**Closed-loop stepper motor, 60 mm frame**

**Who and why**
- Builders of feeders, labellers and small linear axes buy one or two motors at a time from our web shop.
- Ordinary steppers lose steps unnoticed. This one reports its shaft position to a separate driver.
- Volume: 20,000 a year.

**Performance**
- 2 N m holding torque; at least 0.5 N m at 1,000 r/min on 48 V.
- Two phases, 1.8° full step, at most 4 A from the driver's supply.
- The driver is being developed alongside, so its sensor input can follow the motor. No absolute position is needed after power-off.
- At most 20 W of heat. Windings within class B (130 °C) in still air at 50 °C, with no heat sink.

**Loads and life**
- 90 N across the shaft tip, or 270 N across it 4 mm ahead of the mounting face; 20 N along it.
- Bearings: 20,000 h at 1,000 r/min under either side load.

**Must fit**
- Standard 60 mm face: four 4.5 mm holes on a 50 mm square, pilot 36 h8 and 1.5 high.
- Shaft 10 h7, 24 mm out, with a flat 20 long and 9.5 across.
- Extension lead: latching plug, two rows of five at 4.2 mm pitch.
- M4 earth terminal.

**Size and surroundings**
- Body at most 100 mm long and 61 mm square; the cable exit may stand out 15 mm on one side.
- At most 1.6 kg. Indoors, IP20.

**Parcels and returns**
- People lift motors out of the box by the cable: it must take a 100 N pull.
- The plug must be shielded from knocks.
- A damaged cable is replaced with a screwdriver, without soldering in the motor.

**Cost and maker**
- Shop price about €180; factory cost at most €65.
- The maker builds small electromechanical units. Each of its press dies yields one outline, and its casting and moulding tools take one side slide at most.

**Design reasoning**

### What the loads ask

I measure every station rearward from the mounting face. The bearing centres lie at 5 and 68 mm, a span of 63 mm.

- 90 N at the tip: front bearing 90 × 92/63 = 131 N.
- 270 N at 4 mm ahead of the face: front bearing 270 × 72/63 = 309 N. This sets the bearing.
- Shaft bending at the front bearing: 90 × 29 = 2,610 N mm. On the 9.7 mm relief beside it that is at most 29 MPa, against a yield of at least 190 MPa. The shaft turns under the load, so fatigue governs: tripled for the sharp relief, 87 MPa against a limit of about 200 MPa.

Strength is easy. Stiffness and centring matter more, because a hybrid stepper needs a very small air gap.

### Where 2 N m comes from

The frame limits the rotor's diameter. With 38 mm and 45 mm of toothed iron, 2 N m needs a shear stress of 2/(2π × 0.019² × 0.045) = 20 kPa at the gap. That takes strong magnet flux, so the magnet layout comes first.

| Choice | Taken | Rejected | Why |
|---|---|---|---|
| Magnets | three rings between four cores | one ring between two cores | Each magnet face (845 mm²) feeds 7.5 mm of core, or 895 mm² of gap. One ring would feed 22.5 mm, a third of the flux density |
| Position sensor | resolver made from sheets and coils | bought optical encoder | The case may reach about 100 °C, hard on electronics; a bought encoder also takes a large share of €65 |
| Bearing | 6000, 10 × 26 × 8 | 6900, 10 × 22 × 6 | At 309 N the 6900 (2.7 kN) lasts about 11,000 h; the 6000 (4.6 kN) about 55,000 h |
| Cable | two plugs inside | leads soldered to the boards | Soldered leads fail the returns requirement |

The cores are 7.5, 15, 15 and 7.5 mm long. The middle magnet is reversed, so north and south cores alternate. They must stand half a tooth pitch apart. Each sheet's tongue lies 1.8° from a groove, so a core that is turned over shifts by 3.6°. One die therefore serves both polarities.

### Teeth and windings

Fifty rotor teeth and two phases give the 1.8° step. Eight stator poles stand 45° apart, or 6.25 tooth pitches, so neighbours differ by a quarter pitch and the phases alternate.

Each pole has six teeth at 6.9°, against 7.2° on the rotor. Shifted by 0.3° one after another, the six spread evenly over 1.8°, one period of the detent torque, which then largely cancels.

Each coil has 30 turns of 0.71 mm wire. At 3.7 A peak that is 111 ampere-turns a pole. Four coils make 0.76 Ω cold and about 1.04 Ω warm. With sine and cosine currents the copper gives 3.7² × 1.04 = 14.2 W, which leaves 5.8 W for the iron.

### Holding a gap of 0.08 mm

The rotor is ground to 38.00 and the stator honed to 38.16. Each bracket carries a 38.14 mm spigot that enters the stator's bore by 1.5 mm, turned in one chucking with its bearing seat.

Spigot play takes 0.010 mm of the gap, seat play 0.005, seat position 0.010 and shaft bending about 0.003. Size limits and bearing clearance take more. I estimate 0.02 mm left when everything adds up, still to be tested.

The stator is 53.5 mm long and the rotor 48 mm, so the rotor clears the spigots by 1.0 mm in front and 1.5 mm behind.

A wave washer behind the rear bearing pushes the rotor forward with 60 N. A 20 N thrust cannot lift it off the front shoulder. A picked shim takes up the tolerance of the stacks.

### Sensing position behind the rear bearing

The resolver's rotor is 24 mm across with 50 teeth, so one signal period equals one motor tooth. Eight coils form a bridge with sine and cosine taps. Its stator turns through one tooth pitch on two screws, which reaches any electrical zero.

### Pieces and how they are made

| Piece | Material | Process | What it asks of the shape |
|---|---|---|---|
| Front and rear bracket | aluminium A380 | die-cast, painted, then turned, drilled and tapped | draft of 1.1° outside and 2 to 3° inside, 0.4 mm stock; one slide forms the rear one's outlet seat and earth lug |
| Motor and resolver sheets | electrical steel M400-50A, 0.5 mm | stamped, bonded, bores or rims finished as packs | one die per outline |
| Insulators, bobbins | PA6 V0 | injection-moulded | liners drafted 0.5° |
| Junction and sensor board | FR4 | etched, drilled, routed | a hole for every pin |
| Shaft | stainless steel 303 | turned, milled, ground | centres in both ends, reliefs at shoulders |
| Bearing collar | PBT-GF30 | injection-moulded | parted at half height |
| Rear cover, cable outlet | PBT-GF30 V0 | injection-moulded | the outlet's only slide forms the earth sign |
| Cable ring | brass C260 | turned, crimped | hexagon flange from bar |
| Boot | TPE | injection-moulded | opens toward its mouth |

The stator's 38 mm centres become scrap, since one die cannot also cut the rotor sheet. That is a cost of this maker's tooling.

I buy the bearings, magnets, wire, pins, connectors, washers, shim, screws, cable, sleeve and hot-surface sign.

### A cable that can be pulled, and replaced

A brass ring is crimped on the 8 mm jacket. Its hexagon flange sits in a socket of the outlet, so pull and twist are held by shape. Two M2.5 screws hold the outlet, about 55 N each at full pull, since the cable sits 1.5 mm off their line, or 16 MPa.

Four phase leads lie in loops under the outlet's hood and end in a latching 5 A plug. Four sensor leads pass through a window in the rear bracket to a second plug. To change the cable, take out the earth screw, the cover's four screws and the outlet's two, and pull both plugs.

At the free end, a soft boot covers the ten-way plug, whose nose lies 0.4 mm inside the rim.

### Building it around the rotor

1. Bond and hone the stator, insulate and wind it, then solder on the junction board.
2. Slide cores and unmagnetised magnets on the shaft and bond them, so no press fit loads the brittle rings. Grind and wash the rotor, then magnetise it.
3. Slip on the rear collar, press on both bearings and add the front bracket. Stand the shaft tip on an anvil and lower the stator over the film-wrapped rotor.
4. Fit the rear bracket, with shim and wave washer in it, and four M3 × 75 tie screws.
5. Press on the resolver rotor. This takes an estimated 2 kN, while a bearing accepts about 0.5 kN of thrust. The rest that holds up the flange is lowered first, so the force runs down the shaft to the anvil.
6. Fit and zero the resolver's stator, then add cable, cover, hot-surface sign and earth screw.

### Check against the brief

| Target | Verdict |
|---|---|
| 2 N m holding | To be tested; estimate 2.1 N m in the weakest position, a thin margin, which magnets at 100 °C, about a tenth weaker, may more than use up: 2.1 × 0.9 = 1.9 N m; if the hot motor holds less than 2 N m, the stacks must grow into the 8.3 mm of length left. The driver therefore keeps the full 3.7 A at rest, since half of it would leave only 2.1 × 1.85/3.7 = 1.05 N m; the copper's 14.2 W stay within 20 W, but the coils' temperature has to be tested with one phase carrying it all |
| 0.5 N m at 1,000 r/min, 48 V | To be tested; estimate 0.7 N m |
| Two phases, 1.8° step | Met: 360°/(4 × 50) = 1.8° |
| At most 4 A supply | To be tested with the driver; at 0.7 N m and 1,000 r/min, 73 W of output and 20 W of heat draw 1.9 A at 48 V |
| Position feedback | Met by layout; signals to be tested |
| 20 W of heat | To be tested; copper 14.2 W, iron estimated at up to 5 W; above 20 W, the driver must cut the running current |
| Class B at 50 °C | To be tested; estimate 110 °C. The long-term ratings of the PA6 grade, the inner plugs and the cable must be confirmed. A case at about 100 °C burns a hand, and the 61 mm leave no room for a guard on the motor. So a yellow hot-surface sign, 25 mm a side, is stuck on the rear cover, and the instructions must tell the machine's builder to put a perforated guard wherever a hand can reach. The windings must be tested behind such a guard too |
| Shaft loads | Strength met, 87 of about 200 MPa in fatigue; the gap under load to be tested |
| 20,000 h bearings | Met by calculation, about 50,000 h with 80 N of thrust added; grease life at about 100 °C to be worked out with the bearings' maker |
| Face, shaft, plug, M4 earth | Met: holes 4.5 on 50 mm, pilot 35.98 × 1.5; shaft 9.99, 24 out, flat 20 long and 9.5 across; plug 2 × 5 at 4.2 mm; M4 screw in the rear lug |
| 100 mm long, 61 mm square | Met: 91.7 mm with the pilot and the hot-surface sign, and 60.1 mm over the trimmed casting gate |
| Cable exit 15 mm | Met: 12.3 mm to the end of the collar; the cable itself needs room to bend beyond it |
| 1.6 kg | Met: about 1.4 kg |
| IP20 | Met: the widest gap, round the shaft, is 3.3 mm, under the 12.5 mm limit |
| 100 N cable pull | To be tested; the crimp's grip on the jacket decides |
| Shielded plug | Covered all round; end-on knocks to be tested, since the nose lies only 0.4 mm inside a soft rim; if they harm it, the boot must reach further |
| Cable change without soldering | Met: seven screws and two plugs |
| €65 | Not costed: parts, labour and tools at 20,000 a year must be added up; the home-made resolver, cast brackets and one die for both kinds of motor core serve it |

One trade-off remains. The small gap buys torque with tight fits and a clean assembly bench.

With no brake, only the small detent torque holds the shaft when power is off, so a raised load would drop. Any axis that can fall must have a spring-applied brake of its own, sized for its load, since the motor has no rear shaft end to carry one. The web shop's page and the instructions must say so.

design.py (build123d, millimetres) builds the pieces and their assembly, and ends with product, the parts list, where each made piece names the folder of its shop programs. Its other words: bodies: what moves as one, the first standing still; joins: how the copies of a body hold; joints: a tree, each at 0 in the pose drawn; flexible: thin and springy; cables: drawn only; order: each copy with the way it comes from, and how far; show: about six seconds of the product at work; set: formed after fitting; in_place: wound, tied or threaded where it sits; yearly: how many are made in a year; spec: the ratings, loads, sizes and flows of such a product; drives: what moves each axis; tools: tool points with their payload; tolerances: datums, sizes and fits that matter, by piece. Part 1 of 2:

FILE: design.py
"""Closed-loop hybrid stepper motor with resolver: 60 mm frame, 90 mm long, 2 N m."""

import functools
import math
from types import SimpleNamespace as Sizes

from build123d import *


# The motor's own axes: Z runs rearward from the flange face, X toward the cable, Y toward the earth screw.

# Section of stator, brackets and cover
FRAME = 60
FLAT_WIDTH = 27
LOBE_DROP, LOBE_R, CREASE_R = 0.8, 1.3, 8
RECESS, RECESS_R = 10, 5  # room for the mounting screws' heads
CAST_DRAFT, CORE_DRAFT = 1.1, 3  # degrees, outside and inside
STOCK = 0.4  # on cast faces that are machined

# Flange: the standard 60 mm stepper face, pilot 36 h8, four holes on a 50 mm square
FLANGE_T, FLANGE_R = 7, 4
MOUNT_PITCH, MOUNT_D, MOUNT_CHAMFER = 50, 4.5, 0.2
PILOT_D, PILOT_H, PILOT_CHAMFER = 35.98, 1.5, 0.4
RELIEF_W, RELIEF_DEPTH = 2, 0.3
OPENING_D = 16.5
GATE_W, GATE_T, GATE_STUB = 29, 1.5, 0.15  # what trimming leaves of the gate, on the upper edge
FRONT_LENGTH = 10
FRONT_FLOOR = 3

# Both brackets
ROOM_AF, ROOM_R = 55, 2  # the eight-sided room for the coil ends
HUB_D, RIB_W = 30.4, 3.4
SPIGOT_H, SPIGOT_PLAY = 1.5, 0.02  # the ribs' turned ends centre in the stator's bore
LEAD_IN = 0.3
UNDERCUT = 0.3  # the ribs' shoulders stay clear of the stator's teeth

# Bearings 6000-2Z/C3: some 8 um of their clearance is left on a warm shaft
BEARING_BORE, BEARING_D, BEARING_W = 10, 26, 8
INNER_RING_D, OUTER_RING_BORE, SHIELD_BORE, SHIELD_SUNK = 15.1, 22.6, 15.7, 0.4
BALL_D, BALL_CIRCLE = 4.76, 19
SEAT_D, SEAT_BAND, SEAT_TRUE = 26.01, (-0.01, 0.011), 0.02  # 26 H7, and how true it runs to the spigot
FRONT_BEARING_AT = 1
COLLAR_L = 3.5  # from each bearing to the rotor, which stays clear of the brackets with the wave washer pressed flat
COLLAR_D, COLLAR_BORE = 15, 12.1  # the loose collar at the rear
WAVE_D, WAVE_BORE, WAVE_T, WAVE_GAP, WAVE_PRESS = 25.6, 20, 0.4, 0.8, 0.1  # 60 N, three times the rated thrust
SHIM_D, SHIM_BORE, SHIM_T = 25.8, 19, 1  # DIN 988, picked from 0.5 to 1.5, since stator and rotor are each stacked to half a sheet

# Laminations
SHEET = 0.5
POLES, TEETH = 8, 50
TOOTH_PITCH = 360 / TEETH
GROOVE_SUNK = 0.1  # the round grooves' centres lie this far inside the iron
SLOT_R = 0.3

# The two wound stators. Radii: shoe is the back of the pole shoes, slot the bottom of the slots.
# sense: from the pole on +X toward +Y, 1 where the current of its phase or bridge arm makes a north pole, -1 a south pole.
MOTOR = Sizes(
    sheets=107,
    rotor_d=38, gap=0.08, hub_d=12, index_r=12,
    teeth=6, pitch=6.9,  # a 24th closer than the rotor's, which cancels the detent torque
    groove_d=1.5, pole_w=6.5, shoe=20.9, slot=26.7,
    wall=0.65, liner=26.4, flange_w=14.8, end_plate=0.8,  # insulator
    wire=0.71, build=(3.6, 4.9),  # 30 turns, thicker toward the slot's bottom, leave 2.3 for the needle
    sense=(1, 1, -1, -1, 1, 1, -1, -1),  # by the way in which each pole is wound
    pin_d=1, pin_l=7, pin_at=(19.8, 5.4), pin_hole=1.25, boss_d=2.6, wraps=2,  # terminal pins
    post_r=27, board_t=1, board_d=51.8, board_bore=38, tab_r=29.7, tab_w=14.2,  # junction board
    header_at=25, header_h=2, plug_back=4.2, lead_pitch=2, lead_d=1.2,  # AWG 22 phase leads
)
RESOLVER = Sizes(
    sheets=8, rotor_d=24, gap=0.12, hub_d=8, index_r=7.5,
    teeth=4, pitch=TOOTH_PITCH, groove_d=0.8, pole_w=3, shoe=13.6, slot=18.5,
    wall=0.7, liner=1.8, flange_w=8.6, end_plate=0.7,  # bobbin
    wire=0.07, build=(1.4, 1.4),  # 300 turns a pole
    sense=(1, -1, 1, -1, 1, -1, 1, -1),  # all poles are wound alike, and the sensor board reverses the odd ones
    pin_d=0.6, pin_l=3.8, pin_at=(13.1, 2.5), pin_hole=0.9, boss_d=2, wraps=6,  # terminal pins
    post_r=18.2, board_t=0.8, board_d=37, board_bore=9, tab_r=21.2, tab_w=8.2,  # sensor board
    header_at=18, header_h=1.4, plug_back=2.9, lead_pitch=1.2, lead_d=0.6,  # AWG 28 sensor leads
)
LINER_DRAFT, LINER_GRIP, WIND_PLAY = 0.5, 0.02, 0.02
LINER_CORNER_R = 2  # the thicker corner between two coils leads the melt down the liner
PIN_PROUD, PIN_GRIP, PIN_POINT = 0.8, 0.04, 0.15  # the nylon yields round a pin and holds it for winding; after that the board does
CRIMPED_L = 1.5  # how far a lead enters its plug
for core in (MOTOR, RESOLVER):
    core.length = core.sheets * SHEET
    core.bore = core.rotor_d + 2 * core.gap
    core.stand_off = core.wall + core.liner * math.tan(math.radians(LINER_DRAFT)) + WIND_PLAY  # from the iron to the winding
    core.flange_h = core.end_plate + core.build[0] + 0.2  # height of the insulator's inner wall
    core.rim = core.end_plate + core.build[1] + 0.6  # and of its outer wall, which keeps the coils' heads off the bracket
    core.board_at = core.flange_h + core.wraps * core.wire + 0.2  # the wire is wrapped on the pins under the board
    core.pin_foot = core.board_at + core.board_t + PIN_PROUD - core.pin_l
WALL_GROWN, CHEEK_W = 0.2, 13  # above the stack the insulator's walls are thicker, and the outer one is high only behind the coils
GUIDE_PLAY, GUIDE_SLOPE = 0.1, 30  # ribs on the front insulators lead the rotors into the bores
POST_D, POST_RIB_W, POST_HOLE, EAR_D = 1.3, 2, 1.5, 3.6
POST_HEAD_D, POST_HEAD_H = 2.4, 0.6  # heat-staked over the board
POST_ANGLES = (67.5, 157.5, 202.5, 292.5)
RIB_NOTCH_W, RIB_NOTCH_TO = 5.6, 20.35  # the rear bracket's ribs pass through the junction board
STATOR_END = FRONT_LENGTH + MOTOR.length

# Rotor: north and south cores in turn, half a tooth pitch apart, with a magnet between each two; the middle magnet is reversed
CORE_SHEETS = (15, 30, 30, 15)
MAGNET_D, MAGNET_BORE, MAGNET_T = 35, 12.2, 1
KEYWAY_W, KEYWAY_FLOOR, TONGUE_PLAY, TONGUE_TIP = 3, 5.05, 0.03, 5.1  # each sheet has a tongue, which clears the rear journal
TONGUE_LEAD = TOOTH_PITCH / 4  # from the tongue to a groove, so that a core that is turned over stands half a pitch off
INDEX_D, INDEX_ANGLES = 2.5, (45, 225)  # holes for the stacking pins, which show a core's face and take the resolver rotor's puller
ROTOR_AT = FRONT_BEARING_AT + BEARING_W + COLLAR_L
ROTOR_END = ROTOR_AT + sum(CORE_SHEETS) * SHEET + (len(CORE_SHEETS) - 1) * MAGNET_T
REAR_BEARING_AT = ROTOR_END + COLLAR_L

# Shaft: output end 10 h7 with one flat
SHAFT_D, SHAFT_OUT, SHAFT_CHAMFER = 9.99, 24, 0.6
FLAT_L, FLAT_ACROSS, FLAT_ANGLE = 20, 9.5, 48
CENTRE_D, CENTRE_PILOT_D, CENTRE_DEPTH = 3.4, 1.6, 4
JOURNAL_D, NECK_D = 10.004, 9.6  # bearing seats k5
SHOULDER_D = 13.6  # the front bearing and the first core stop on it
CORE_SEAT_D, CORE_SEAT_END = MOTOR.hub_d - 0.05, ROTOR_END + 1.5  # the cores slide on and are bonded, so that no press loads the magnets
RESOLVER_SEAT_D = RESOLVER.hub_d + 0.015  # ground with the journals
NICK_W, NICK_DEPTH = 0.5, 0.15  # relief at each shoulder
JOURNAL_END = REAR_BEARING_AT + BEARING_W + 0.5

# Rear bracket, from its face on the stator
REAR_LENGTH = 19.5
WEB_AT, WEB_END = 9.5, 12
REAR_FLOOR = REAR_BEARING_AT + BEARING_W + WAVE_GAP + SHIM_T - STATOR_END
TIE_AT, TIE_SEAT = (26.4, 16.8), 16.2
TIE_THREAD, TIE_L, TIE_THREAD_L, TIE_HOLE = 3, 75, 15, 3.4
TIE_TAP_DRILL, TIE_TAP_DEPTH, TIE_DRILL_DEPTH = 2.5, 7.9, 8.7  # the screws enter 4.6 to 6, the full thread is 6.4 deep or more
LAND_W, LAND_R = 6.4, 3.1  # the open pockets round the tie and cover screws
COVER_SCREW_AT = TIE_AT[::-1]
COVER_SCREW_L, OUTLET_SCREW_L, EARTH_L = 8, 12, 8
SMALL_THREAD, SMALL_TAP_DRILL, SMALL_HOLE = 2.5, 2.05, 2.8  # M2.5: cover, outlet and resolver
COVER_TAP_DEPTH, COVER_DRILL_DEPTH = 5.5, 6.5
NOTCH_W, NOTCH_H, NOTCH_FROM = 15.6, 10.2, 21  # the phase header faces out through it
WINDOW_W, WINDOW_FROM = 8.4, 22.5  # open to the side and the rear, so that the sensor's leads and plug are laid in
BOSS_W, BOSS_FROM, BOSS_AT = 5, 24.9, 5  # behind the outlet's screws
RESOLVER_D, RESOLVER_SEAT, RESOLVER_PLAY = 48, 15, 0.03
ROOM_DIAGONAL = 51.4  # the resolver's room is narrower between the screws
PAD_W, PAD_FROM, PAD_END = 6, 19.4, 19  # four pads carry the resolver
LOCK_R, LOCK_ANGLES, LOCK_L = 21.5, (45, 225), 8  # its screws, in slots one tooth pitch long
RESOLVER_AT = STATOR_END + RESOLVER_SEAT
SHAFT_END = RESOLVER_AT + RESOLVER.length + 0.8
EARTH_AT, EARTH_THREAD = (34.5, 77), 4  # X and Z of the earth screw
LUG_W, LUG_T, LUG_PLAY = 7, 6.5, 0.2

# Rear cover
COVER_AT = STATOR_END + REAR_LENGTH
COVER_H, COVER_CROWN_D, COVER_FALL = 7, 52, 16  # flat in the middle, then falling by so many degrees
COVER_LAND, COVER_NOTCH, COVER_NOTCH_R, COVER_DRAFT = 3.7, 2.6, 0.8, 1.5
COVER_ROOF, COVER_ROOM_AF, COVER_LAND_WALL, COVER_ROOM_R = 2, 54, 1.3, 0.8
KEY_W, KEY_T, KEY_H, KEY_PLAY, KEY_OFF = 3.2, 1.3, 1.2, 0.25, 6.2  # four like keys centre it in the bracket, whichever way round

# Hot-surface sign, on the flat middle of the rear cover
HEAT_SIDE, HEAT_R, HEAT_T = 25, 1.5, 0.2
HEAT_LINE, HEAT_WAVE, HEAT_SWAY, HEAT_PITCH = 1, 7, 0.7, 3.5  # its three waves
HEAT_BAR, HEAT_BAR_AT = 13, -5  # and the bar under them

# Cable outlet: x forward from the cable's axis, z up from the motor's side
CABLE_D, CABLE_AT = 8, 72
OUTLET_W, OUTLET_H, OUTLET_BACK, OUTLET_FRONT, OUTLET_BULGE = 26.4, 10, 10, 17.7, 0.9
OUTLET_FRONT_R, OUTLET_BACK_R, OUTLET_DRAFT = 3.5, 0.8, 1
HOOD_FROM, HOOD_H = 6, 4.2
OUTLET_COLLAR_D, OUTLET_COLLAR_H = 11, 2.3
OUTLET_SCREW_AT = (70.5, 10.6)  # Z and Y
OUTLET_SEAT, OUTLET_POCKET_W = 7.6, 5.8
OUTLET_WALL = 1.6
SIGN_AT, SIGN_D, SIGN_LINE, SIGN_DEPTH = (5.7, 4), 5.8, 0.35, 0.15  # the earth terminal's sign, moulded in the side
SIGN_STEM, SIGN_BARS = 1.8, ((0.6, 3.4), (1.3, 2.2), (2, 1))  # each bar's place above the centre, and its length

# Cable ring: a ferrule in the outlet's collar, whose hexagon flange takes pull and twist. A six-jaw die crimps three teeth and six folds into the jacket.
RING_D, RING_BORE, RING_L, RING_AT, RING_PLAY = 9.1, 8.1, 6, 5.4, 0.1
RING_FLANGE_AF, RING_FLANGE_T, SOCKET_WALL = 11, 0.8, 1
CRIMP_TEETH, CRIMP_PITCH, CRIMP_TOOTH_D, CRIMP_WAIST_D, CRIMP_RAMP, CRIMP_FOLD_W = 3, 1.4, 6.6, 7.3, 0.8, 0.5
JACKET_END = RING_AT - 1.8  # the jacket stands out behind the ring at its full size

# Boot, sleeve and plug
BOOT_NECK_D, BOOT_NECK, BOOT_FLARE, BOOT_BODY = 11.2, 23, 16, 21
BOOT_W, BOOT_H, BOOT_WALL = 26.4, 15.2, 1.25
BOOT_DRAFT = 0.6
BOOT_LENGTH = BOOT_NECK + BOOT_FLARE + BOOT_BODY
SLEEVE_D, SLEEVE_IN, SLEEVE_BEND_R, SLEEVE_BEND = 9.3, 18, 80, 15
PLUG_PITCH, PLUG_W, PLUG_H, PLUG_BODY, PLUG_NOSE, PLUG_LATCH = 4.2, 21.6, 9.6, 10, 9.6, 2.2  # Mini-Fit 5557, ten ways
PLUG_AT, PLUG_OFF = BOOT_LENGTH - PLUG_BODY - PLUG_NOSE - 0.4, -0.8

# Screw heads: diameter, height
HEADS = {2.5: (5, 2.1), 3: (6, 2.4), 4: (7, 2.6)}
WASHER_D, WASHER_BORE, WASHER_T = 8, 4.3, 0.8
SPRING_WASHER_D, SPRING_WASHER_T = 7, 1

UP = (Align.CENTER, Align.CENTER, Align.MIN)


def tan(degrees):
    return math.tan(math.radians(degrees))


def turned(point, degrees):
    """A corner (x, y, and perhaps its radius) turned about the axis."""
    c, s = math.cos(math.radians(degrees)), math.sin(math.radians(degrees))
    return (point[0] * c - point[1] * s, point[0] * s + point[1] * c, *point[2:])


def quartered(point):
    return [turned(point, 90 * k) for k in range(4)]


def across_slot(half):
    """A slot's outline from the corners on its first pole's side; the last one lies on the slot's middle."""
    return half + [turned((x, -y, *r), 360 / POLES) for x, y, *r in half[-2::-1]]


def outline(corners):
    """A face through corners (x, y) or (x, y, radius)."""
    with BuildSketch(mode=Mode.PRIVATE) as sketch:
        Polygon(*[c[:2] for c in corners], align=None)
        for radius in sorted({c[2] for c in corners if len(c) > 2}):
            spots = [c[:2] for c in corners if c[2:] == (radius,)]
            fillet([v for v in sketch.vertices() if any(math.dist((v.X, v.Y), s) < 1e-4 for s in spots)], radius)
    return sketch.sketch.face()


def frame_corners(inset=0):
    half = FRAME / 2 - inset
    side = [(half, FLAT_WIDTH / 2, CREASE_R), (half - LOBE_DROP, half - RECESS, LOBE_R - inset)]
    quarter = side + [(half - RECESS, half - RECESS, RECESS_R + inset)] + [(y, x, r) for x, y, r in side[::-1]]
    return [turned(c, 90 * k) for k in range(4) for c in quarter]


def octagon(across, radius, diagonal=None):
    half = across / 2
    side = (diagonal or across) / math.sqrt(2) - half
    return outline([turned((half, y, radius), 90 * k) for k in range(4) for y in (-side, side)])


def hexagon(across):
    return outline([turned((across / math.sqrt(3), 0), 60 * k) for k in range(6)])


def drafted(face, start, end, draft):
    """A prism of the face from z = start to end, which narrows on the way by its draft."""
    prism = Solid.extrude(Pos(0, 0, start) * face, (0, 0, end - start))
    sides = [f for f in prism.faces() if abs(f.normal_at().Z) < 0.5]
    return prism.draft(sides, Plane((0, 0, start), z_dir=(0, 0, end - start)), draft) if draft else prism


def pad(x0, x1, width, radius=0.8):
    """A rounded strip along X."""
    return outline([(x0, -width / 2, radius), (x1, -width / 2, radius), (x1, width / 2, radius), (x0, width / 2, radius)])


def screw_land(at):
    """The pocket round a screw in a lobe, open to both of the lobe's sides."""
    x, y, far = at[0] - LAND_W / 2, at[1] - LAND_W / 2, FRAME / 2 + 3
    x1, y1 = (far, at[1] + 6.5) if at[0] > at[1] else (at[0] + 6.5, far)
    return outline([(x, y, LAND_R), (x1, y, 1), (x1, y1, 1), (x, y1, 1)])


def around_axis(profile):
    """A ring or round from its half section (radius, z)."""
    return Solid.revolve(Plane.XZ * outline(profile), 360, Axis.Z)


def tapped_hole(d, depth, thread, thread_depth):
    """A blind tapped hole along -Z from z = 0."""
    core = d / 2
    return around_axis([(0, 0), (0, -depth - core * tan(20)), (core, -depth), (core, -thread_depth), (thread / 2, -thread_depth), (thread / 2, 0)])


# ---------------------------------------------------------------- brackets


def ribbed_hub(tip, root):
    """The bearing hub with a rib under each pole, as cast: from its tip to its root in the floor."""
    grow = abs(root - tip) * tan(CORE_DRAFT)
    radius, half, reach = HUB_D / 2 + grow, RIB_W / 2 + grow, MOTOR.bore / 2 + STOCK + grow
    with BuildSketch(mode=Mode.PRIVATE) as star:
        Circle(radius)
        with PolarLocations(reach / 2, POLES):
            Rectangle(reach, 2 * half)
        fillet(star.vertices().filter_by(lambda v: math.hypot(v.X, v.Y) > reach), 0.4 + grow)
        fillet(star.vertices().filter_by(lambda v: math.hypot(v.X, v.Y) < radius + 0.01), 0.8)
    return drafted(star.sketch.face(), root, tip, CORE_DRAFT)


def cored_seat(mouth, floor):
    """The bearing seat as cast."""
    radius = SEAT_D / 2 - STOCK + 0.1
    return around_axis([(0, mouth), (radius, mouth), (radius - abs(mouth - floor) * tan(CORE_DRAFT), floor, 0.8), (0, floor)])


def hub_root(part, floor):
    """The edges where a ribbed hub meets its floor."""
    return part.edges().filter_by_position(Axis.Z, floor, floor).filter_by(lambda e: math.hypot(e.center().X, e.center().Y) < MOTOR.shoe)


def stator_side_cut(face, floor, way):
    """What the lathe takes from a bracket's inner side: face, spigot, bearing seat and opening. way: toward the stator."""
    spigot, seat, tip = (MOTOR.bore - SPIGOT_PLAY) / 2, SEAT_D / 2, face + way * SPIGOT_H
    return around_axis([
        (0, floor - way * 4), (OPENING_D / 2, floor - way * 4), (OPENING_D / 2, floor), (seat, floor), (seat, tip - way * LEAD_IN),
        (seat + LEAD_IN, tip), (spigot - LEAD_IN, tip), (spigot, tip - way * LEAD_IN), (spigot, face - way * UNDERCUT),
        (spigot + 2, face - way * UNDERCUT), (spigot + 2, face), (FRAME, face), (FRAME, tip + way * 2), (0, tip + way * 2)])


@functools.cache
def front_casting():
    """The front bracket as it leaves the die, which parts on the flange face."""
    top, tip = FRONT_LENGTH + STOCK, FRONT_LENGTH + SPIGOT_H + STOCK
    with BuildPart() as casting:
        add(drafted(outline(quartered((FRAME / 2, FRAME / 2, FLANGE_R))), -STOCK, FLANGE_T, CAST_DRAFT))
        add(drafted(outline(frame_corners()), -STOCK, top, CAST_DRAFT))
        add(drafted(Face(Wire.make_circle(PILOT_D / 2 + STOCK + 0.1)), -STOCK, -PILOT_H - STOCK, CORE_DRAFT))
        with Locations((0, FRAME / 2 + GATE_STUB - 1)):
            add(drafted(pad(-GATE_W / 2, GATE_W / 2, 2, 0.5), -STOCK, GATE_T, CAST_DRAFT))
        # room for the coil ends, hub, and cored holes
        add(drafted(octagon(ROOM_AF, ROOM_R), top, FRONT_FLOOR, CORE_DRAFT), mode=Mode.SUBTRACT)
        fillet(casting.edges().filter_by_position(Axis.Z, FRONT_FLOOR, FRONT_FLOOR), 1)
        add(ribbed_hub(tip, FRONT_FLOOR))
        fillet(hub_root(casting, FRONT_FLOOR), 0.6)
        add(cored_seat(tip, FRONT_BEARING_AT + STOCK), mode=Mode.SUBTRACT)
        add(drafted(Face(Wire.make_circle(OPENING_D / 2 - STOCK)), FRONT_BEARING_AT + STOCK, -PILOT_H - STOCK, CORE_DRAFT), mode=Mode.SUBTRACT)
        with GridLocations(MOUNT_PITCH, MOUNT_PITCH, 2, 2):
            add(drafted(Face(Wire.make_circle(MOUNT_D / 2 - 0.25)), FLANGE_T, -STOCK, CORE_DRAFT), mode=Mode.SUBTRACT)
    return casting.part


def make_front_bracket():
    pilot = PILOT_D / 2
    with BuildPart() as bracket:
        add(front_casting())
        add(stator_side_cut(FRONT_LENGTH, FRONT_BEARING_AT, 1), mode=Mode.SUBTRACT)
        # flange face, relief and pilot
        add(around_axis([
            (0, -PILOT_H - 2), (FRAME, -PILOT_H - 2), (FRAME, 0), (pilot + RELIEF_W, 0), (pilot + RELIEF_W, RELIEF_DEPTH), (pilot, RELIEF_DEPTH),
            (pilot, PILOT_CHAMFER - PILOT_H), (pilot - PILOT_CHAMFER, -PILOT_H), (0, -PILOT_H)]), mode=Mode.SUBTRACT)
        with GridLocations(MOUNT_PITCH, MOUNT_PITCH, 2, 2):
            Cylinder(MOUNT_D / 2, FLANGE_T, align=UP, mode=Mode.SUBTRACT)
            Cone(MOUNT_D / 2 + MOUNT_CHAMFER, MOUNT_D / 2, MOUNT_CHAMFER, align=UP, mode=Mode.SUBTRACT)
        with Locations(*[(x, y, FRONT_LENGTH) for x, y in quartered(TIE_AT)]):
            add(tapped_hole(TIE_TAP_DRILL, TIE_DRILL_DEPTH, TIE_THREAD, TIE_TAP_DEPTH), mode=Mode.SUBTRACT)
    return bracket.part


def lug_face(grow=0):
    """The earth lug seen along its screw: x along the motor's X, y along its Z from the screw."""
    half = LUG_W / 2 + grow
    root = half + (EARTH_AT[0] - FRAME / 2 + 1) * tan(2)
    with BuildSketch(mode=Mode.PRIVATE) as sketch:
        with BuildLine():
            rise = Line((FRAME / 2 - 1, -root), (EARTH_AT[0], -half))
            crown = TangentArc(rise @ 1, (EARTH_AT[0], half), tangent=rise % 1)
            Polyline(crown @ 1, (FRAME / 2 - 1, root), rise @ 0)
        make_face()
    return sketch.sketch.face()


@functools.cache
def rear_coil_room():
    """What the die's moving half cores out of the rear bracket: the room for coil ends and board, and the leads' notch."""
    with BuildPart() as room:
        add(drafted(octagon(ROOM_AF, ROOM_R), -STOCK, WEB_AT, CORE_DRAFT))
        fillet(room.edges().group_by(Axis.Z)[-1], 1)
        add(drafted(pad(NOTCH_FROM, FRAME / 2 + 3, NOTCH_W, 1), -STOCK, NOTCH_H, 2))
    return room.part


@functools.cache
def rear_casting():
    """The rear bracket as it leaves the die, which parts on the stator's side; a slide forms the outlet's seat and the earth lug."""
    tip, half = -SPIGOT_H - STOCK, FRAME / 2
    with BuildPart() as casting:
        add(drafted(outline(frame_corners()), -STOCK, REAR_LENGTH, CAST_DRAFT))
        with Locations((half - 1, 0, -STOCK)):
            Box(2, FLAT_WIDTH, REAR_LENGTH + STOCK, align=UP)
        # room for the resolver, with its four pads
        add(drafted(octagon(ROOM_AF, ROOM_R, ROOM_DIAGONAL), REAR_LENGTH, WEB_END, CORE_DRAFT), mode=Mode.SUBTRACT)
        with PolarLocations(0, 4, 45):
            add(drafted(pad(PAD_FROM, half - 1.5, PAD_W), WEB_END, RESOLVER_SEAT + STOCK, CORE_DRAFT))
            add(drafted(pad(RESOLVER_D / 2 - STOCK - 0.3, half - 1.5, PAD_W), WEB_END, PAD_END, CORE_DRAFT))
        fillet(casting.edges().filter_by_position(Axis.Z, WEB_END, WEB_END), 0.6)
        # seats of the tie screws, and the window for the sensor's leads
        with PolarLocations(0, 4):
            add(drafted(screw_land(TIE_AT), REAR_LENGTH, TIE_SEAT, CORE_DRAFT), mode=Mode.SUBTRACT)
        add(drafted(pad(WINDOW_FROM, half + 3, WINDOW_W), REAR_LENGTH, WEB_AT, 2), mode=Mode.SUBTRACT)
        # room for the coil ends, bosses for the outlet's screws, and the hub
        add(rear_coil_room(), mode=Mode.SUBTRACT)
        with Locations((0, OUTLET_SCREW_AT[1]), (0, -OUTLET_SCREW_AT[1])):
            add(drafted(pad(BOSS_FROM, half - 1, BOSS_W), WEB_AT + 0.5, BOSS_AT, CORE_DRAFT))
        add(ribbed_hub(tip, WEB_AT))
        fillet(hub_root(casting, WEB_AT), 0.6)
        add(cored_seat(tip, REAR_FLOOR - STOCK), mode=Mode.SUBTRACT)
        add(drafted(Face(Wire.make_circle(OPENING_D / 2 - STOCK)), WEB_END, REAR_FLOOR - STOCK, CORE_DRAFT), mode=Mode.SUBTRACT)
        # earth lug: drafted along the slide, with stock on its seat
        front, back, lean = FLAT_WIDTH / 2, OUTLET_W / 2 - LUG_T, 10 * tan(CAST_DRAFT)
        cheeks = outline([(half, back), (half + 10, back + lean), (half + 10, front - lean), (half, front)])
        lug = Solid.extrude(Pos(0, 0, EARTH_AT[1] - STATOR_END) * (Plane.XZ * lug_face()), (0, FLAT_WIDTH, 0))
        add(lug & Solid.extrude(cheeks, (0, 0, REAR_LENGTH)))
    return casting.part


def make_rear_bracket():
    side_z = OUTLET_SCREW_AT[0] - STATOR_END
    with BuildPart() as bracket:
        add(rear_casting())
        add(stator_side_cut(0, REAR_FLOOR, -1), mode=Mode.SUBTRACT)
        seat = RESOLVER_D / 2
        add(around_axis([(0, RESOLVER_SEAT), (seat, RESOLVER_SEAT), (seat, PAD_END - LEAD_IN), (seat + LEAD_IN + 0.2, PAD_END + 0.2), (0, PAD_END + 0.2)]), mode=Mode.SUBTRACT)
        with Locations(*quartered(TIE_AT)):
            Cylinder(TIE_HOLE / 2, TIE_SEAT, align=UP, mode=Mode.SUBTRACT)
        with Locations(*[(x, y, REAR_LENGTH) for x, y in quartered(COVER_SCREW_AT)]):
            add(tapped_hole(SMALL_TAP_DRILL, COVER_DRILL_DEPTH, SMALL_THREAD, COVER_TAP_DEPTH), mode=Mode.SUBTRACT)
        with Locations(*[(*turned((LOCK_R, 0), a), WEB_AT) for a in LOCK_ANGLES]):
            Cylinder(SMALL_THREAD / 2, RESOLVER_SEAT - WEB_AT, align=UP, mode=Mode.SUBTRACT)
        with Locations(*[Location((BOSS_FROM - 1, y, side_z), (0, 90, 0)) for y in (OUTLET_SCREW_AT[1], -OUTLET_SCREW_AT[1])]):
            Cylinder(SMALL_THREAD / 2, FRAME / 2 - BOSS_FROM + 1, align=UP, mode=Mode.SUBTRACT)
        # the earth screw's bare seat and its thread
        with Locations(Location((EARTH_AT[0], OUTLET_W / 2, EARTH_AT[1] - STATOR_END), (-90, 0, 0))):
            Box(2 * (EARTH_AT[0] - FRAME / 2), 2 * LUG_W, 1, align=UP, mode=Mode.SUBTRACT)
            Cylinder(EARTH_THREAD / 2, 2 * LUG_T + 1, mode=Mode.SUBTRACT)
    return bracket.part


# ---------------------------------------------------------------- laminations


def slot_corners(core):
    """The winding slot between the first two poles, out through its opening."""
    span = math.radians(core.teeth * core.pitch / 2) - core.groove_d / core.bore
    shoe_half = core.bore / 2 * math.sin(span)
    inside = core.bore / 2 * math.cos(span) - 0.8
    return across_slot([
        (inside, shoe_half), (core.shoe, shoe_half, SLOT_R), (core.shoe, core.pole_w / 2, SLOT_R),
        (core.slot, core.pole_w / 2, SLOT_R), (core.slot, core.slot * tan(22.5), 1)])


def stator_grooves(core):
    """Centres of the grooves between the poles' teeth."""
    return [turned((core.bore / 2 + GROOVE_SUNK, 0), 360 / POLES * pole + core.pitch * (k - (core.teeth - 2) / 2))
            for pole in range(POLES) for k in range(core.teeth - 1)]


def rotor_grooves(core):
    return [turned((core.rotor_d / 2 - GROOVE_SUNK, 0), TONGUE_LEAD + TOOTH_PITCH * k) for k in range(TEETH)]


def index_holes(core):
    return [turned((core.index_r, 0), a) for a in INDEX_ANGLES]


def pole_openings(core):
    """Bore, slots and grooves of a stator sheet."""
    with BuildSketch(mode=Mode.PRIVATE) as sketch:
        Circle(core.bore / 2)
        with PolarLocations(0, POLES):
            add(outline(slot_corners(core)))
        with Locations(*stator_grooves(core)):
            Circle(core.groove_d / 2)
    return sketch.sketch


def make_stator_lamination():
    with BuildPart() as sheet:
        with BuildSketch():
            add(outline(frame_corners()))
            add(pole_openings(MOTOR), mode=Mode.SUBTRACT)
            with Locations(*quartered(TIE_AT)):
                Circle(TIE_HOLE / 2, mode=Mode.SUBTRACT)
        extrude(amount=SHEET)
    return sheet.part


def lock_slots():
    """Both ends of each slot by which the resolver is turned to its zero."""
    return [[turned((LOCK_R, 0), a + way * TOOTH_PITCH / 2) for way in (-1, 1)] for a in LOCK_ANGLES]


def make_resolver_stator_lamination():
    with BuildPart() as sheet:
        with BuildSketch():
            Circle((RESOLVER_D - RESOLVER_PLAY) / 2)
            add(pole_openings(RESOLVER), mode=Mode.SUBTRACT)
            for start, end in lock_slots():
                SlotCenterPoint([(a + b) / 2 for a, b in zip(start, end)], end, SMALL_HOLE, mode=Mode.SUBTRACT)
        extrude(amount=SHEET)
    return sheet.part


def toothed_face(core):
    with BuildSketch(mode=Mode.PRIVATE) as sketch:
        Circle(core.rotor_d / 2)
        Circle(core.hub_d / 2, mode=Mode.SUBTRACT)
        with Locations(*rotor_grooves(core)):
            Circle(core.groove_d / 2, mode=Mode.SUBTRACT)
        with Locations(*index_holes(core)):
            Circle(INDEX_D / 2, mode=Mode.SUBTRACT)
    return sketch.sketch


def make_rotor_lamination():
    with BuildPart() as sheet:
        with BuildSketch():
            add(toothed_face(MOTOR))
            add(pad(TONGUE_TIP, MOTOR.hub_d / 2 + 1, KEYWAY_W - TONGUE_PLAY, SLOT_R))
        extrude(amount=SHEET)
    return sheet.part


def make_resolver_rotor_lamination():
    with BuildPart() as sheet:
        extrude(toothed_face(RESOLVER), SHEET)
    return sheet.part


# ---------------------------------------------------------------- insulators, coils and boards


def post_rib(core):
    """The rib in a slot's corner that carries one of the board's posts."""
    half, back = POST_RIB_W / 2, core.slot / math.cos(math.pi / POLES) - 0.7
    return outline([(core.post_r - half, -half, 0.7), (back, -half), (back, half), (core.post_r - half, half, 0.7)])


def winding_rooms(core, posts):
    """The inside of each slot's liner, out through its opening."""
    pole, t, flange = core.pole_w / 2, core.wall, core.flange_w / 2
    plain = outline(across_slot([
        (core.shoe - 0.6, flange), (core.shoe + t, flange), (core.shoe + t, pole + t), (core.slot - t, pole + t), (core.slot - t, (core.slot - t) * tan(22.5), LINER_CORNER_R)]))
    ribbed = plain - Rot(0, 0, 180 / POLES) * post_rib(core)
    return [drafted(Rot(0, 0, 360 / POLES * k) * (ribbed if posts and 360 / POLES * (k + 0.5) in POST_ANGLES else plain), 0, -core.liner, LINER_DRAFT)
            for k in range(POLES)]


def pins(core, pole=0):
    """Where the pins for a coil's start and finish stand."""
    x, y = core.pin_at
    return [turned((x, way * y), 360 / POLES * pole) for way in (-1, 1)]


def all_pins(core):
    return [place for pole in range(POLES) for place in pins(core, pole)]


def pin_boss(core):
    """On a pole's inner flange, at y = 0, with the blind hole for a terminal pin."""
    x, half, back = core.pin_at[0], core.boss_d / 2, core.shoe + core.wall / 2
    hole = (core.pin_d - PIN_GRIP) / 2
    with BuildPart(mode=Mode.PRIVATE) as boss:
        add(drafted(outline([(x - half, -half, half - 0.1), (back, -half), (back, half), (x - half, half, half - 0.1)]), 0, core.flange_h, LINER_DRAFT))
        with Locations((x, 0, core.pin_foot)):
            Cylinder(hole, core.flange_h, align=UP, mode=Mode.SUBTRACT)
    return boss.part


def guide_rib(core):
    """On a pole's inner flange, at y = 0: it slopes down to just outside the bore."""
    half, back = core.wall / 2 + 0.05, core.shoe + core.wall / 2
    edge = math.sqrt((core.bore / 2 + GUIDE_PLAY) ** 2 - (core.pin_at[1] - half) ** 2)
    low = max(core.flange_h - (core.shoe - edge) / tan(GUIDE_SLOPE), core.wall)
    side = outline([(edge, 0), (back, 0), (back, core.flange_h), (core.shoe - 0.2, core.flange_h), (edge, low)])
    return drafted(Pos(core.shoe, 0) * Face.make_rect(core.shoe, 2 * half), 0, core.flange_h, LINER_DRAFT) & Solid.extrude(Plane.XZ.offset(-1) * side, (0, -2, 0))


def insulator(core, posts, staked=True):
    """Half of a stator's insulation: z = 0 lies on the stack's end, and the liners reach down into the slots. The half with posts carries pins and board."""
    pole, t, flange, top = core.pole_w / 2, core.wall, core.flange_w / 2, core.board_at if posts else core.rim
    slot = across_slot([(core.shoe, flange + 0.3), (core.shoe, pole - LINER_GRIP, 0.5), (core.slot, pole - LINER_GRIP, 0.5), (core.slot, core.slot * tan(22.5), 1.2)])
    with BuildPart() as half:
        # outer wall
        add(drafted(octagon(2 * (core.slot + WALL_GROWN), 1.2), 0, top, LINER_DRAFT))
        add(drafted(octagon(2 * (core.slot - t), LINER_CORNER_R), 0, top, -LINER_DRAFT), mode=Mode.SUBTRACT)
        if top > core.flange_h + 1:
            corner = outline(across_slot([(core.shoe, CHEEK_W / 2), (core.slot + 1, CHEEK_W / 2), (core.slot + 1, (core.slot + 1) * tan(22.5))]))
            with PolarLocations(0, POLES):
                add(drafted(corner, top, core.flange_h, LINER_DRAFT), mode=Mode.SUBTRACT)
        # on each pole a saddle and an inner flange, with two bosses or guide ribs
        saddle = outline([(-pole - t, 0), (pole + t, 0), (pole + t, core.end_plate, 0.6), (-pole - t, core.end_plate, 0.6)])
        inner = core.shoe - WALL_GROWN
        with PolarLocations(0, POLES):
            add(Solid.extrude(Plane.YZ.offset(core.shoe + t / 2) * saddle, (core.slot - core.shoe - t, 0, 0)))
            add(drafted(outline([(inner, -flange), (core.shoe + t, -flange), (core.shoe + t, flange), (inner, flange)]), 0, core.flange_h, LINER_DRAFT))
            with GridLocations(0, 2 * core.pin_at[1], 1, 2):
                add(pin_boss(core) if posts else guide_rib(core))
        # the liners
        with BuildPart(mode=Mode.PRIVATE) as liners:
            with PolarLocations(0, POLES):
                add(drafted(outline(slot), 0, -core.liner, LINER_DRAFT))
            add(winding_rooms(core, posts), mode=Mode.SUBTRACT)
        add(liners.part)
        if posts:
            with Locations(*[Rot(0, 0, a) for a in POST_ANGLES]):
                add(drafted(post_rib(core), 0, top, LINER_DRAFT))
            with Locations(*[(*turned((core.post_r, 0), a), top) for a in POST_ANGLES]):
                Cylinder(POST_D / 2, core.board_t, align=UP)
                with Locations((0, 0, core.board_t)):
                    if staked:
                        Cylinder(POST_HEAD_D / 2, POST_HEAD_H, align=UP)
                    else:
                        Cylinder(POST_D / 2, POST_HEAD_H * (POST_HEAD_D / POST_D) ** 2, align=UP)
            chamfer(half.edges().group_by(Axis.Z)[-1], LEAD_IN)
    return half.part


def make_front_insulator():
    return insulator(MOTOR, posts=False)


def make_rear_insulator():
    return insulator(MOTOR, posts=True)


def make_front_bobbin():
    return insulator(RESOLVER, posts=False)


def make_rear_bobbin():
    return insulator(RESOLVER, posts=True)


def terminal_pin(core):
    with BuildPart() as pin:
        Cylinder(core.pin_d / 2, core.pin_l, align=UP)
        chamfer(pin.edges().filter_by(GeomType.CIRCLE), PIN_POINT)
    return pin.part


def make_phase_pin():
    return terminal_pin(MOTOR)


def make_resolver_pin():
    return terminal_pin(RESOLVER)


def coil(core):
    """The winding of the pole on +X, as one bundle; each end runs over the flange and is wrapped on its pin. z = 0 is the stack's front face."""
    width, length = core.pole_w + 2 * core.stand_off, core.length + 2 * core.end_plate
    sides = core.shoe + core.stand_off, core.slot - core.stand_off
    wrap, level = core.pin_d + 2 * WIND_PLAY, core.length + core.flange_h
    with BuildPart() as winding:
        for x, build in zip(sides, core.build):
            with BuildSketch(Plane.YZ.offset(x)), Locations((0, core.length / 2)):
                RectangleRounded(width + 2 * build, length + 2 * build, build + 0.5)
        loft(ruled=True)
        with BuildSketch(Plane.YZ.offset(sides[0])), Locations((0, core.length / 2)):
            RectangleRounded(width, length, 0.5)
        extrude(amount=sides[1] - sides[0], mode=Mode.SUBTRACT)
        for x, y in pins(core):
            with Locations((x, y, level)):
                add(ring(wrap + 2 * core.wire, wrap, core.wraps * core.wire))
            z, down = level + core.wire / 2 + WIND_PLAY, sum(sides) / 2
            with BuildLine() as lead:
                FilletPolyline((x + (wrap + core.wire) / 2, y, z), (down, y, z), (down, y, z - core.build[0] / 2), radius=1.5 * core.wire)
            with BuildSketch(Plane(lead.line @ 0, z_dir=(1, 0, 0))):
                Circle(core.wire / 2)
            sweep()
    return winding.part


def make_phase_coil():
    return coil(MOTOR)


def make_resolver_coil():
    return coil(RESOLVER)


def board_face(core):
    """A ring with an ear at each post and a tab for the header."""
    with BuildSketch(mode=Mode.PRIVATE) as sketch:
        Circle(core.board_d / 2)
        with Locations(*[turned((core.post_r, 0), a) for a in POST_ANGLES]):
            Circle(EAR_D / 2)
        add(pad(core.board_d / 2 - 3, core.tab_r, core.tab_w, 0.3))
        fillet(sketch.vertices().filter_by(lambda v: abs(math.hypot(v.X, v.Y) - core.board_d / 2) < 1e-4 and abs(v.Y) > 1), 1)
        Circle(core.board_bore / 2, mode=Mode.SUBTRACT)
        if core is MOTOR:
            with PolarLocations(0, POLES):
                add(pad(core.board_bore / 2 - 3, RIB_NOTCH_TO, RIB_NOTCH_W, 0.6), mode=Mode.SUBTRACT)
    return sketch.sketch.face()


def board(core):
    with BuildPart() as plate:
        extrude(board_face(core), core.board_t, dir=(0, 0, 1))
        with Locations(*[turned((core.post_r, 0), a) for a in POST_ANGLES]):
            Hole(POST_HOLE / 2)
        with Locations(*all_pins(core)):
            Hole(core.pin_hole / 2)
    return plate.part


def make_junction_board():
    return board(MOTOR)


def make_sensor_board():
    return board(RESOLVER)


def lead_rows(core):
    """Y of the four ways of a board's header."""
    return [(k - 1.5) * core.lead_pitch for k in range(4)]


def make_phase_header():
    """Molex Pico-Lock 205338-0004: z = 0 lies on the board, the mouth faces +X, and each side has a window for the plug's latch."""
    with BuildPart() as header:
        with Locations((0.4, 0)):
            Box(7.6, 12, MOTOR.header_h, align=UP)
        with Locations((1.4, 0, 0.25)):
            Box(6, 10.6, MOTOR.header_h - 0.45, align=UP, mode=Mode.SUBTRACT)
            with Locations((0.2, 0)):
                Box(2, 13, MOTOR.header_h - 0.45, align=UP, mode=Mode.SUBTRACT)
        with Locations((1.3, MOTOR.lead_pitch, 0.25)):
            Box(5.8, 0.4, 0.3, align=UP)  # the key
        with Locations(*[(-3.6, y) for y in lead_rows(MOTOR)]):
            Box(0.8, 0.6, 0.2, align=UP)
    return header.part


def make_phase_plug():
    """Its mate, with a latch arm on each side; drawn in the header's coordinates."""
    low, high = 0.25, MOTOR.header_h - 0.5
    arm = outline([(-1.6, 4), (-0.8, 4), (-0.8, 4.75), (4.8, 4.75), (4.8, 5.25), (2.55, 5.25), (2.55, 5.65), (2.2, 5.65), (0.8, 5.25), (-1.2, 5.25), (-1.6, 4.85)])
    with BuildPart() as plug:
        with BuildSketch(Plane.XY.offset(low)):
            add(arm)
            mirror(about=Plane.XZ)
            with Locations((1.3, 0)):
                Rectangle(5.8, 8.2)
        extrude(amount=high)
        with Locations((1.3, MOTOR.lead_pitch, low)):
            Box(6, 0.5, 0.35, align=UP, mode=Mode.SUBTRACT)
        with Locations(*[Location((MOTOR.plug_back - CRIMPED_L, y, MOTOR.header_h / 2), (0, 90, 0)) for y in lead_rows(MOTOR)]):
            Cylinder(MOTOR.lead_d / 2, CRIMPED_L, align=UP, mode=Mode.SUBTRACT)
    return plug.part


def make_sensor_header():
    """JST BM04B-ACHSS: z = 0 lies on the board, the plug is pressed in from above, and its leads leave toward +X."""
    with BuildPart() as header:
        with Locations((0.15, 0)):
            Box(4.3, 6.6, RESOLVER.header_h, align=UP)
        with Locations((0.6, 0, 0.2)):
            Box(4, 5.4, RESOLVER.header_h, align=UP, mode=Mode.SUBTRACT)
        with Locations((-1.4, 2.7, 0.2)):
            Box(1, 1, RESOLVER.header_h - 0.2, align=UP)  # the key
        for y in lead_rows(RESOLVER):
            with Locations((-2.1, y)):
                Box(0.3, 0.3, 0.15, align=UP)
            with Locations((-0.3, y, 0.2)):
                Box(0.8, 0.24, 0.8, align=UP)
    return header.part


def make_sensor_plug():
    """Its mate, whose contacts grip the four blades; drawn in the header's coordinates."""
    with BuildPart() as plug:
        with Locations((0.75, 0, 0.2)):
            Box(4.3, 5.4, RESOLVER.header_h - 0.2, align=UP)
        with Locations((-1.4, 2.7)):
            Box(1.1, 1.1, RESOLVER.header_h, align=UP, mode=Mode.SUBTRACT)
        for y in lead_rows(RESOLVER):
            with Locations((-0.3, y, 0.2)):
                Box(0.8, 0.2, 0.9, align=UP, mode=Mode.SUBTRACT)
            with Locations(Location((RESOLVER.plug_back - CRIMPED_L, y, RESOLVER.header_h / 2), (0, 90, 0))):
                Cylinder(RESOLVER.lead_d / 2, CRIMPED_L, align=UP, mode=Mode.SUBTRACT)
    return plug.part


# ---------------------------------------------------------------- shaft and what it carries


def shaft_nicks():
    """The reliefs at the shoulders: the seat's diameter, and the station at which each begins."""
    return [(JOURNAL_D, ROTOR_AT - COLLAR_L - NICK_W), (CORE_SEAT_D, ROTOR_AT), (JOURNAL_D, CORE_SEAT_END), (RESOLVER_SEAT_D, RESOLVER_AT)]


def shaft_profile():
    """Radius and station, from the tip to the rear end."""
    out, journal, shoulder, seat, neck, end = (d / 2 for d in (SHAFT_D, JOURNAL_D, SHOULDER_D, CORE_SEAT_D, NECK_D, RESOLVER_SEAT_D))
    front = ROTOR_AT - COLLAR_L
    return [
        (out - SHAFT_CHAMFER, -SHAFT_OUT), (out, SHAFT_CHAMFER - SHAFT_OUT), (out, 0), (journal, 0.5), (journal, front),
        (shoulder - LEAD_IN, front), (shoulder, front + LEAD_IN), (shoulder, ROTOR_AT), (seat, ROTOR_AT),
        (seat, CORE_SEAT_END - LEAD_IN), (seat - LEAD_IN, CORE_SEAT_END),
        (journal, CORE_SEAT_END), (journal, JOURNAL_END), (neck, JOURNAL_END + 0.6), (neck, RESOLVER_AT), (end, RESOLVER_AT),
        (end, SHAFT_END - 0.5), (end - LEAD_IN, SHAFT_END)]

def make_shaft():
    pilot, cone = CENTRE_PILOT_D / 2, CENTRE_D / 2
    with BuildPart() as shaft:
        add(around_axis([(0, -SHAFT_OUT), *shaft_profile(), (0, SHAFT_END)]))
        for seat, station in shaft_nicks():
            with Locations((0, 0, station)):
                add(ring(seat + 1, seat - 2 * NICK_DEPTH, NICK_W), mode=Mode.SUBTRACT)
        # a centre hole in each end, for grinding and for guiding the rotor into the stator
        centre = around_axis([(0, 0), (cone, 0), (pilot, (cone - pilot) / tan(30)), (pilot, CENTRE_DEPTH), (0, CENTRE_DEPTH + pilot / tan(59))])
        with Locations((0, 0, -SHAFT_OUT), Location((0, 0, SHAFT_END), (180, 0, 0))):
            add(centre, mode=Mode.SUBTRACT)
        with Locations((FLAT_ACROSS - SHAFT_D / 2, 0, -SHAFT_OUT)):
            Box(2, SHAFT_D, FLAT_L, align=(Align.MIN, Align.CENTER, Align.MIN), mode=Mode.SUBTRACT)
        # the cores' keyway, open to the rear
        with BuildSketch(Plane.YZ.offset(KEYWAY_FLOOR)), Locations((0, (ROTOR_AT + CORE_SEAT_END) / 2)):
            SlotCenterToCenter(CORE_SEAT_END - ROTOR_AT, KEYWAY_W, rotation=90)
        extrude(amount=SHOULDER_D / 2, mode=Mode.SUBTRACT)
    return shaft.part


def ring(outside, bore, length, edge=0):
    with BuildPart() as part:
        with BuildSketch():
            Circle(outside / 2)
            Circle(bore / 2, mode=Mode.SUBTRACT)
        extrude(amount=length)
        if edge:
            chamfer(part.edges().filter_by(GeomType.CIRCLE), edge)
    return part.part


def make_bearing_collar():
    return ring(COLLAR_D, COLLAR_BORE, COLLAR_L, LEAD_IN)


def make_magnet():
    return ring(MAGNET_D, MAGNET_BORE, MAGNET_T)


def make_shim():
    return ring(SHIM_D, SHIM_BORE, SHIM_T)


def make_bearing_inner_ring():
    with BuildPart() as inner:
        add(ring(INNER_RING_D, BEARING_BORE, BEARING_W, 0.3))
        with Locations((0, 0, BEARING_W / 2)):
            Torus(BALL_CIRCLE / 2, BALL_D / 2 + 0.03, mode=Mode.SUBTRACT)
    return inner.part


def make_bearing_outer_ring():
    """With both shields and the track of its balls, as one round body."""
    with BuildPart() as outer:
        add(ring(BEARING_D, OUTER_RING_BORE, BEARING_W, 0.3))
        with Locations((0, 0, SHIELD_SUNK)):
            add(ring(OUTER_RING_BORE + 1, SHIELD_BORE, BEARING_W - 2 * SHIELD_SUNK))
        with Locations((0, 0, BEARING_W / 2)):
            Torus(BALL_CIRCLE / 2, BALL_D / 2)
    return outer.part


def make_wave_washer():
    """Three waves, a little higher than the gap that they press in."""
    swing = (WAVE_GAP + 2 * WAVE_PRESS - WAVE_T) / 2
    with BuildPart() as washer:
        for wave in range(3):
            sections = []
            for k in range(13):
                place = Plane.XZ.rotated((0, 0, 120 * wave + 10 * k)).shift_origin((0, 0, 0))
                middle = ((WAVE_D + WAVE_BORE) / 4, WAVE_GAP / 2 + swing * math.sin(math.radians(30 * k)))
                sections.append(place * Pos(*middle) * Face.make_rect((WAVE_D - WAVE_BORE) / 2, WAVE_T))
            loft(sections)
    return washer.part


# ---------------------------------------------------------------- covers


@functools.cache
def cover_room():
    """The inside of the rear cover, with the notches over the tie screws' heads."""
    top = COVER_H - COVER_ROOF
    with BuildPart() as room:
        with BuildSketch(mode=Mode.PRIVATE) as plan:
            RegularPolygon(COVER_ROOM_AF / 2, 8, major_radius=False, rotation=22.5)
            with Locations(*quartered(TIE_AT), *quartered(COVER_SCREW_AT)):
                Circle(LAND_W / 2 + COVER_LAND_WALL, mode=Mode.SUBTRACT)
            fillet(plan.vertices(), COVER_ROOM_R + 0.4)
        add(drafted(plan.sketch.face(), 0, top, COVER_DRAFT))
        fillet(room.edges().group_by(Axis.Z)[-1], COVER_ROOM_R)
        notch = drafted(screw_land(TIE_AT), 0, COVER_NOTCH, COVER_DRAFT)
        with PolarLocations(0, 4):
            add(notch.fillet(COVER_NOTCH_R, notch.edges().group_by(Axis.Z)[-1]))
    return room.part


def make_rear_cover():
    crown, key = COVER_CROWN_D / 2, ROOM_AF / 2 - KEY_PLAY
    with BuildPart() as cover:
        add(drafted(outline(frame_corners((REAR_LENGTH + STOCK) * tan(CAST_DRAFT))), 0, COVER_H + 1, COVER_DRAFT))
        add(around_axis([(0, 0), (crown + 12, 0), (crown + 12, COVER_H - 12 * tan(COVER_FALL)), (crown, COVER_H, 20), (0, COVER_H)]), mode=Mode.INTERSECT)
        add(cover_room(), mode=Mode.SUBTRACT)
        with PolarLocations(0, 4):
            add(drafted(screw_land(COVER_SCREW_AT), COVER_H, COVER_LAND, COVER_DRAFT), mode=Mode.SUBTRACT)
        with PolarLocations(0, 4), Locations((0, KEY_OFF)):
            add(drafted(pad(key - KEY_T, key + 0.1, KEY_W, 0.4), COVER_H - COVER_ROOF + 0.3, -KEY_H, 1))
        with Locations(*quartered(COVER_SCREW_AT)):
            Hole(SMALL_HOLE / 2)
    return cover.part


def make_heat_sign():
    """ISO 7010-W017, hot surface. Its black print is drawn as openings: three waves over a bar."""
    half = HEAT_LINE / 2
    wave = [(HEAT_SWAY * math.sin(math.radians(30 * k)), HEAT_WAVE * (k / 12 - 0.5)) for k in range(13)]
    with BuildPart() as sign:
        with BuildSketch():
            add(outline([turned((0, HEAT_SIDE / math.sqrt(3), HEAT_R), 120 * k) for k in range(3)]))
            with Locations((-HEAT_PITCH, 0), (0, 0), (HEAT_PITCH, 0)):
                add(outline([(x + half, y) for x, y in wave] + [(x - half, y) for x, y in wave[::-1]]), mode=Mode.SUBTRACT)
            with Locations((0, HEAT_BAR_AT)):
                Rectangle(HEAT_BAR, HEAT_LINE, mode=Mode.SUBTRACT)
        extrude(amount=HEAT_T)
    return sign.part


def outlet_plan(inset=0):
    half, back = OUTLET_W / 2 - inset, inset - OUTLET_BACK
    with BuildSketch(mode=Mode.PRIVATE) as plan:
        with BuildLine():
            Polyline((back, -half), (OUTLET_FRONT - inset, -half), (OUTLET_FRONT - inset, half), (back, half))
            ThreePointArc((back, half), (back - OUTLET_BULGE, 0), (back, -half))
        make_face()
        fillet(plan.vertices().group_by(Axis.X)[-1], OUTLET_FRONT_R - inset)
        fillet(plan.vertices().group_by(Axis.X)[0], OUTLET_BACK_R)
    return plan.sketch.face()


def hood(inset=0):
    """All that lies under the outlet's top and its sloping hood."""
    slope = (OUTLET_H - HOOD_H) / (OUTLET_FRONT - HOOD_FROM)
    knee, top = HOOD_FROM - inset * slope / 2, OUTLET_H - inset
    side = outline([(-15, -1), (OUTLET_FRONT + 1, -1), (OUTLET_FRONT + 1, top - (OUTLET_FRONT + 1 - knee) * slope), (knee, top, 3), (-15, top)])
    return Solid.extrude(Plane.XZ.offset(-OUTLET_W) * side, (0, -2 * OUTLET_W, 0))


def roof_edges(part):
    """Where the outlet's top and hood meet its walls."""
    roof = [f for f in part.faces() if f.normal_at().Z > 0.5]
    walls = [e for f in part.faces() if abs(f.normal_at().Z) < 0.5 for e in f.edges()]
    return [e for f in roof for e in f.edges() if e in walls]


def outlet_screws():
    return [(CABLE_AT - OUTLET_SCREW_AT[0], way * OUTLET_SCREW_AT[1]) for way in (1, -1)]


@functools.cache
def outlet_room():
    """The inside of the outlet, and the gate in its side through which the earth lug shows."""
    x, y = outlet_screws()[0]
    with BuildPart() as room:
        add(drafted(outlet_plan(OUTLET_WALL), 0, OUTLET_H, OUTLET_DRAFT))
        add(hood(OUTLET_WALL), mode=Mode.INTERSECT)
        fillet(roof_edges(room), 0.6)
        for way in (1, -1):
            boss = Rot(0, 0, 90 * way) * pad(y - OUTLET_POCKET_W / 2 - 1.3, OUTLET_W, OUTLET_POCKET_W + 2.6, 3)
            add(drafted(Pos(x, 0) * boss, OUTLET_H, 0, OUTLET_DRAFT), mode=Mode.SUBTRACT)
        # the socket for the cable ring's flange
        add(drafted(hexagon(RING_FLANGE_AF + RING_PLAY + 2 * SOCKET_WALL + 0.1), OUTLET_H, RING_AT, OUTLET_DRAFT), mode=Mode.SUBTRACT)
        add(drafted(hexagon(RING_FLANGE_AF + RING_PLAY), RING_AT, RING_AT + RING_FLANGE_T, 0))
        side = Plane(origin=(CABLE_AT - EARTH_AT[1], OUTLET_W / 2 + 1, -FRAME / 2), x_dir=(0, 0, 1), z_dir=(0, 1, 0))
        extrude(side * lug_face(LUG_PLAY), LUG_T + 1.3, dir=(0, -1, 0))
    return room.part


def earth_sign():
    """On the outlet's side, beside the earth screw."""
    x, z = SIGN_AT
    wall = Plane(origin=(x, OUTLET_W / 2 - z * tan(OUTLET_DRAFT), z), x_dir=(-1, 0, 0), z_dir=(0, 1, tan(OUTLET_DRAFT)))
    with BuildSketch(wall, mode=Mode.PRIVATE) as sign:
        Circle(SIGN_D / 2)
        Circle(SIGN_D / 2 - SIGN_LINE, mode=Mode.SUBTRACT)
        with Locations((0, -SIGN_STEM)):
            Rectangle(SIGN_LINE, SIGN_STEM + SIGN_BARS[0][0], align=(Align.CENTER, Align.MIN))
        for place, length in SIGN_BARS:
            with Locations((0, place)):
                Rectangle(length, SIGN_LINE)
    return sign.sketch


def make_cable_outlet():
    with BuildPart() as outlet:
        add(drafted(outlet_plan(), 0, OUTLET_H + 1, OUTLET_DRAFT))
        add(hood(), mode=Mode.INTERSECT)
        fillet(roof_edges(outlet), 0.4)
        with Locations((0, 0, OUTLET_H)):
            Cone(OUTLET_COLLAR_D / 2, OUTLET_COLLAR_D / 2 - 0.1, OUTLET_COLLAR_H, align=UP)
        fillet(outlet.edges().group_by(Axis.Z)[-1], 0.4)
        add(outlet_room(), mode=Mode.SUBTRACT)
        for x, y in outlet_screws():
            pocket = Rot(0, 0, math.copysign(90, y)) * pad(abs(y) - OUTLET_POCKET_W / 2, OUTLET_W, OUTLET_POCKET_W, OUTLET_POCKET_W / 2 - 0.1)
            add(drafted(Pos(x, 0) * pocket, OUTLET_H + 0.5, OUTLET_SEAT, OUTLET_DRAFT), mode=Mode.SUBTRACT)
        with Locations(*outlet_screws()):
            Cone(SMALL_HOLE / 2 + 0.1, SMALL_HOLE / 2, OUTLET_SEAT, align=UP, mode=Mode.SUBTRACT)
        # the ring's seat, and over it a lip on which the cable bends
        seat, lip, top = (RING_D + RING_PLAY) / 2, CABLE_D / 2 + 0.05, OUTLET_H + OUTLET_COLLAR_H
        add(around_axis([(0, RING_AT), (seat + 0.05, RING_AT), (seat, RING_AT + RING_L + RING_PLAY), (lip, RING_AT + RING_L + RING_PLAY),
                         (lip, top - 0.2), (lip + 0.2, top), (0, top)]), mode=Mode.SUBTRACT)
        extrude(earth_sign(), SIGN_DEPTH, both=True, mode=Mode.SUBTRACT)
    return outlet.part


def cable_ring(crimped):
    """z = 0 is the flange's inner face."""
    bore = RING_BORE / 2
    first = (RING_FLANGE_T + RING_L - (CRIMP_TEETH - 1) * CRIMP_PITCH) / 2
    waist = [((CRIMP_WAIST_D if k % 2 else CRIMP_TOOTH_D) / 2, first + k * CRIMP_PITCH / 2) for k in range(2 * CRIMP_TEETH - 1)]
    start, end = (bore, waist[0][1] - CRIMP_RAMP), (bore, waist[-1][1] + CRIMP_RAMP)
    inside = [(bore, 0), *([start, *waist, end] if crimped else []), (bore, RING_L)]
    with BuildPart() as ferrule:
        extrude(hexagon(RING_FLANGE_AF), RING_FLANGE_T, dir=(0, 0, 1))
        Hole(bore)
        add(around_axis(inside + [(math.sqrt(r**2 + (RING_D / 2) ** 2 - bore**2), z) for r, z in inside[::-1]]))
        if crimped:
            with Locations((0, 0, first)), PolarLocations((CRIMP_TOOTH_D + CRIMP_WAIST_D) / 4 + 0.05, 6):
                Box((CRIMP_WAIST_D - CRIMP_TOOTH_D) / 2, CRIMP_FOLD_W, (CRIMP_TEETH - 1) * CRIMP_PITCH, align=UP)
    return ferrule.part


def make_cable_ring():
    return cable_ring(crimped=True)
